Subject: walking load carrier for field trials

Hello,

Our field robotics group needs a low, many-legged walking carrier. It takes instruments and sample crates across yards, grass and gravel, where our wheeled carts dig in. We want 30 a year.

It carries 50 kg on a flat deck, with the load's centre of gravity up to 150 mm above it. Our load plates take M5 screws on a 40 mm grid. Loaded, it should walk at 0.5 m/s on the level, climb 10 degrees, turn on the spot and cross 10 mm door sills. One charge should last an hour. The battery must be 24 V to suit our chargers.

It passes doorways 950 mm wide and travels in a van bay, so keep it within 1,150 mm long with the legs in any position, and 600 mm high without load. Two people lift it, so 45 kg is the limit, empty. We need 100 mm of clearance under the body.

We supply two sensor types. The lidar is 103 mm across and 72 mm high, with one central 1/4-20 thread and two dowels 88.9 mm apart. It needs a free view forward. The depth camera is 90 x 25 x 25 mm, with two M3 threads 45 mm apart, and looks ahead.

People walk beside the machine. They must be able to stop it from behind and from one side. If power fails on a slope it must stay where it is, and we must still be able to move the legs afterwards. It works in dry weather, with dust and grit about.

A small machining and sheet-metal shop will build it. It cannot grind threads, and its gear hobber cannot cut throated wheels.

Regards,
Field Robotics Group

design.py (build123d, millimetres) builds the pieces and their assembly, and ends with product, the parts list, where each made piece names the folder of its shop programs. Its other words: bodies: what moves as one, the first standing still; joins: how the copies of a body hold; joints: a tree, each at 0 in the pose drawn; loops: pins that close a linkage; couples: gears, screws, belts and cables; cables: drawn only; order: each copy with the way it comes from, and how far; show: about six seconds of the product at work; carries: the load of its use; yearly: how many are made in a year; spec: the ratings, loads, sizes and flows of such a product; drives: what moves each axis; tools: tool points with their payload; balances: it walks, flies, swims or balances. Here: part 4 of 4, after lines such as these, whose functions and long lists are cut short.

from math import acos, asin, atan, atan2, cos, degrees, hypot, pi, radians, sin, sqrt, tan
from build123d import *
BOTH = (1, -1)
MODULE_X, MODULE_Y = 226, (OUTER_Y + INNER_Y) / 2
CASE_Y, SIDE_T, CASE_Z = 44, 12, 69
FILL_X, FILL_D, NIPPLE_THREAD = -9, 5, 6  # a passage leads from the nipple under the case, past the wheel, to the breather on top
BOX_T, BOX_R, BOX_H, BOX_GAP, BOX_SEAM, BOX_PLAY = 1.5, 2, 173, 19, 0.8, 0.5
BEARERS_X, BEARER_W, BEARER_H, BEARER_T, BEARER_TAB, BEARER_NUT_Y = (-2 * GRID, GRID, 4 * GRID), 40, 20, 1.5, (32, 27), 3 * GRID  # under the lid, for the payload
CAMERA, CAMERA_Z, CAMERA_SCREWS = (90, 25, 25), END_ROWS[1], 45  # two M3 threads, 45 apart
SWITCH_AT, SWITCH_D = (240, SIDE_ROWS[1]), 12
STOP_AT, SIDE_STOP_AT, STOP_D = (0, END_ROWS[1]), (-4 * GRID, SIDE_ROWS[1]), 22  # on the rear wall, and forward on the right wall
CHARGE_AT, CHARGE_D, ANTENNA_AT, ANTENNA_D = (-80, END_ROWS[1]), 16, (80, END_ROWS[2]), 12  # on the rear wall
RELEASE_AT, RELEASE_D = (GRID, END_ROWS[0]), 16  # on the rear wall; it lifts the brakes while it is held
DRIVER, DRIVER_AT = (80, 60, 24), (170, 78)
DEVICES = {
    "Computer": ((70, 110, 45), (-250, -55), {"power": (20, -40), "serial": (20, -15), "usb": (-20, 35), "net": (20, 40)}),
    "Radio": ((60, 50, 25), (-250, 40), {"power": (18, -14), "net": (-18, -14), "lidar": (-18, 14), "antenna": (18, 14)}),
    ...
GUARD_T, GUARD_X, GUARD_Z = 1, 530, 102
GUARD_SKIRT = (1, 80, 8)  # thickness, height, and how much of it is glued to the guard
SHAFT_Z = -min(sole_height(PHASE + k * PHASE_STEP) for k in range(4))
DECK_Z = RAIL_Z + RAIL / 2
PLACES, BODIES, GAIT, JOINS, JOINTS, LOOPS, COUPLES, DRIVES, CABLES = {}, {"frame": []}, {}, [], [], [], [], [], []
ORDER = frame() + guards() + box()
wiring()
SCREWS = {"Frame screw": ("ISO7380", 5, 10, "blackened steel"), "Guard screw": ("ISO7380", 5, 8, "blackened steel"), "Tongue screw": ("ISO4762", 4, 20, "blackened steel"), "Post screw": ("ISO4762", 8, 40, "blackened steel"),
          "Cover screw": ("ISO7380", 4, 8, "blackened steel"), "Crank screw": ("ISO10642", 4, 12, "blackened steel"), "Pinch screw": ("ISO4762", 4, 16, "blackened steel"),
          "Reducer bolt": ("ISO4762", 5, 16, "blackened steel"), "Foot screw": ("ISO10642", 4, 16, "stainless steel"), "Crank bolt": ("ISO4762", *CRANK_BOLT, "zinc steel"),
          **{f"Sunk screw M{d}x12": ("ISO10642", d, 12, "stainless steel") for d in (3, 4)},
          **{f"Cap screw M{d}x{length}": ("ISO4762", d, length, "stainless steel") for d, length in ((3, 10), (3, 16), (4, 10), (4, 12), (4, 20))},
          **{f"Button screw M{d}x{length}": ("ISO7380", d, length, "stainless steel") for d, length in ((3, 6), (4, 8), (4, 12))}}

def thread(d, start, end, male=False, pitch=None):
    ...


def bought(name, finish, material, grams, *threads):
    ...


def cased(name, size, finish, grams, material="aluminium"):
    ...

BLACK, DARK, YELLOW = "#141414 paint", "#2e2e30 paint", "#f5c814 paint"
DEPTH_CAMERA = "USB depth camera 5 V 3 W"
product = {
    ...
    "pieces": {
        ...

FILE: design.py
        "Camera": bought(DEPTH_CAMERA, "aluminium", "aluminium", 68, *(thread(3, (s * CAMERA_SCREWS / 2, 0, 0), (s * CAMERA_SCREWS / 2, 0, 6)) for s in BOTH)),
        "Camera glass": bought(DEPTH_CAMERA, "#30343a plastic", "glass", 5),
        "Main switch": bought("toggle switch 24 V 15 A, M12 bush", "chrome", "brass", 25, thread(SWITCH_D, (0, 0, -BOX_T), (0, 0, 12 - BOX_T), True, 0.75)),
        "Switch nut": bought("panel nut M12x0.75", "chrome", "brass", 4, thread(SWITCH_D, (0, 0, 0), (0, 0, 4), pitch=0.75)),
        "Stop button": bought("latching emergency stop button 22 mm, 24 V 3 A, two break contacts", "red plastic", "PA6", 45, thread(STOP_D, (0, 0, 0), (0, 0, -14), True, 1)),
        "Stop button nut": bought("panel nut M22x1", "black plastic", "PA6", 2, thread(STOP_D, (0, 0, 0), (0, 0, 5), pitch=1)),
        "Release button": bought("flush momentary push button 16 mm, 24 V 3 A, make contact", "stainless steel", "stainless steel", 12, thread(RELEASE_D, (0, 0, 0), (0, 0, -10), True, 1)),
        "Charging socket": bought("two-pole charging socket GX16, 30 V 7 A", "chrome", "zinc", 12, thread(CHARGE_D, (0, 0, 0), (0, 0, -10), True, 1)),
        "Socket nut": bought("panel nut M16x1", "chrome", "brass", 3, thread(CHARGE_D, (0, 0, 0), (0, 0, 3), pitch=1)),
        "Antenna": bought("elbow whip antenna 2.4 GHz on an M12 bulkhead", "black plastic", "ABS", 20, thread(ANTENNA_D, (0, 0, 0), (0, 0, -9), True, 0.75)),
        "Battery": bought("lithium-ion battery pack 24 V 20 Ah, 80 A, with protection board (BMS) and thermistor", "#24456e plastic", "ABS", 2700),
        "Motor driver": cased("brushless servo driver 24 V 30 A with CAN, encoder input, safe torque off and loop-through terminals for the brake", DRIVER, BLACK, 110),
        "Computer": cased("fanless computer 12 V 20 W with inertial sensor", DEVICES["Computer"][0], DARK, 350),
        "Radio": cased("radio router 12 V 4 W with antenna socket", DEVICES["Radio"][0], "white plastic", 80, "ABS"),
        "Lidar box": cased("lidar interface box 12 V", DEVICES["Lidar box"][0], "black plastic", 60, "ABS"),

        "Converter": cased("DC-DC converter 24 V to 12 V 5 A", DEVICES["Converter"][0], "aluminium", 130),
        "Contactor": cased("contactor 80 A, coil 24 V 4 W", DEVICES["Contactor"][0], "black plastic", 170, "PA6"),
        "Main fuse": cased("fuse holder with 80 A fuse and a 7.5 A fused tap", DEVICES["Main fuse"][0], "black plastic", 50, "PA6"),
        "Fuse block": cased("fuse block, 5 ways of 25 A and one of 3 A, with negative bus", DEVICES["Fuse block"][0], "black plastic", 130, "PA6"),
        "Brake chopper": cased("brake chopper 24 V, clamps at 31 V, 100 W for 10 s", DEVICES["Brake chopper"][0], BLACK, 110),
        **{name: {"bought": f"{kind} M{d}x{length}", "finish": finish} for name, (kind, d, length, finish) in SCREWS.items()},
    },
    "bodies": BODIES,
    # Dowels, seals, grommets and clinch parts are drawn at their nominal sizes, and grip by their own oversize
    # All screws are set with medium threadlocker. The spur gears are greased, and the worm housings filled through their nipples;
    # housings, plates, covers and the worm wheel's keyway are sealed with silicone liquid gasket
    "joins": JOINS,
    "joints": JOINTS,
    "loops": LOOPS,
    "couples": COUPLES,
    "drives": DRIVES,
    "balances": True,  # it walks, but needs no balancing: each module always has a foot down
    # The payload stands on the lid behind the lidar, over the three bearers, and is screwed to their six M5 nuts.
    "tools": [{"on": "Box cover-1", "at": [BEARERS_X[1], 0, DECK_Z + BOX_H], "payload_kg": 50}],
    "carries": [{"on": ["Box cover-1"], "newtons": 490}],
    # Battery, 24 V, 80 A at most: 16 mm2 to the 80 A main fuse, the contactor and the fuse block; its minus to the block's negative bus.
    #   The charging socket hangs on the pack's own charging port, which its protection board limits to 7 A.
    # Drive rail, 24 V, and each driver draws 18 A at most: one 25 A way and one 2 x 2.5 mm2 silicone cable to each.
    #   Each driver feeds its motor (3 x 2.5 mm2, 26 A peak), its Hall sensors and its encoder (5 V, 50 mA), and passes the brake line on to its brake (24 V, 0.3 A), by one cable each.
    #   The brake chopper, on the fifth way, takes what the motors give back while the contactor is open.
    # Control rail, 24 V, 4 A: the main fuse's 7.5 A tap to the control board, from there through the main switch and back, and on to the converter.
    #   The board makes 5 V and 3.3 V for itself, leads the bus through the four drivers, and takes its orders from the computer's serial line.
    # Two stop loops, each through one contact of both stop buttons and an output of the board, which compares them before every start:
    #   the first feeds the contactor's coil (0.17 A), the second the torque line (1.2 A). Either alone stops the drives.
    #   The torque line runs in the bus cable. It is the only supply of the drivers' safe torque off inputs, and feeds the brake line through an output of the board and a diode:
    #   either button, or the main switch, takes the torque off and closes the brakes, even if the contactor has welded or the motors generate.
    #   It charges the drive rail through a diode and 15 ohms before the contactor closes; the board measures that rail, and will not start if it has not fallen.
    #   The board lifts the brakes last, when all four drivers report that they hold, and closes them before a driver lets go.
    # Release button: fed ahead of main switch and stop buttons, it feeds the brake line through a second diode while it is held.
    #   The drives stay dead, and the legs, which the guards close off, can be wound back with the hexagon key in the motor shaft.
    # Sensor rail, 12 V, 3 A from the converter: computer, radio and lidar box. The lidar hangs on its box, the camera on the computer's USB (5 V, 0.6 A).
    # Each cable ends in a keyed plug, of which only the socket is drawn
    "cables": CABLES,
    "order": ORDER,
    "show": [{"move": GAIT, "seconds": 1}, {"move": {joint: lead + 360 for joint, lead in GAIT.items()}, "seconds": 3, "steady": True},
             {"move": {joint: lead + 720 * ("left" in joint) for joint, lead in GAIT.items()}, "seconds": 3, "steady": True}],
    # In its gait a foot bears 21 to 29% of robot and payload, 1028 N. A turn runs through every phase, and then one foot bears up to 44%:
    # that is the load, with a shock factor of two, and sideways at a friction of 1.
    "spec": {"grams": 45000, "volts": 24, "watts": 1550, "size": [2 * (GUARD_X + GUARD_SKIRT[0]), 828, 531],
             "flows": [{"of": "grease", "in": [MODULE_X + FILL_X, MODULE_Y, SHAFT_Z - CASE_Z + 3], "out": [MODULE_X + FILL_X, MODULE_Y, SHAFT_Z + CASE_Z - 3], "bore": 2}],
             "loads": [{"on": "Foot-1", "newtons": 900, "way": [0, 0, 1]}, {"on": "Foot-1", "newtons": 450, "way": [0, 1, 0]}, {"joint": DRIVES[0]["joint"], "newton_metres": DRIVES[0]["peak"]}]},
}
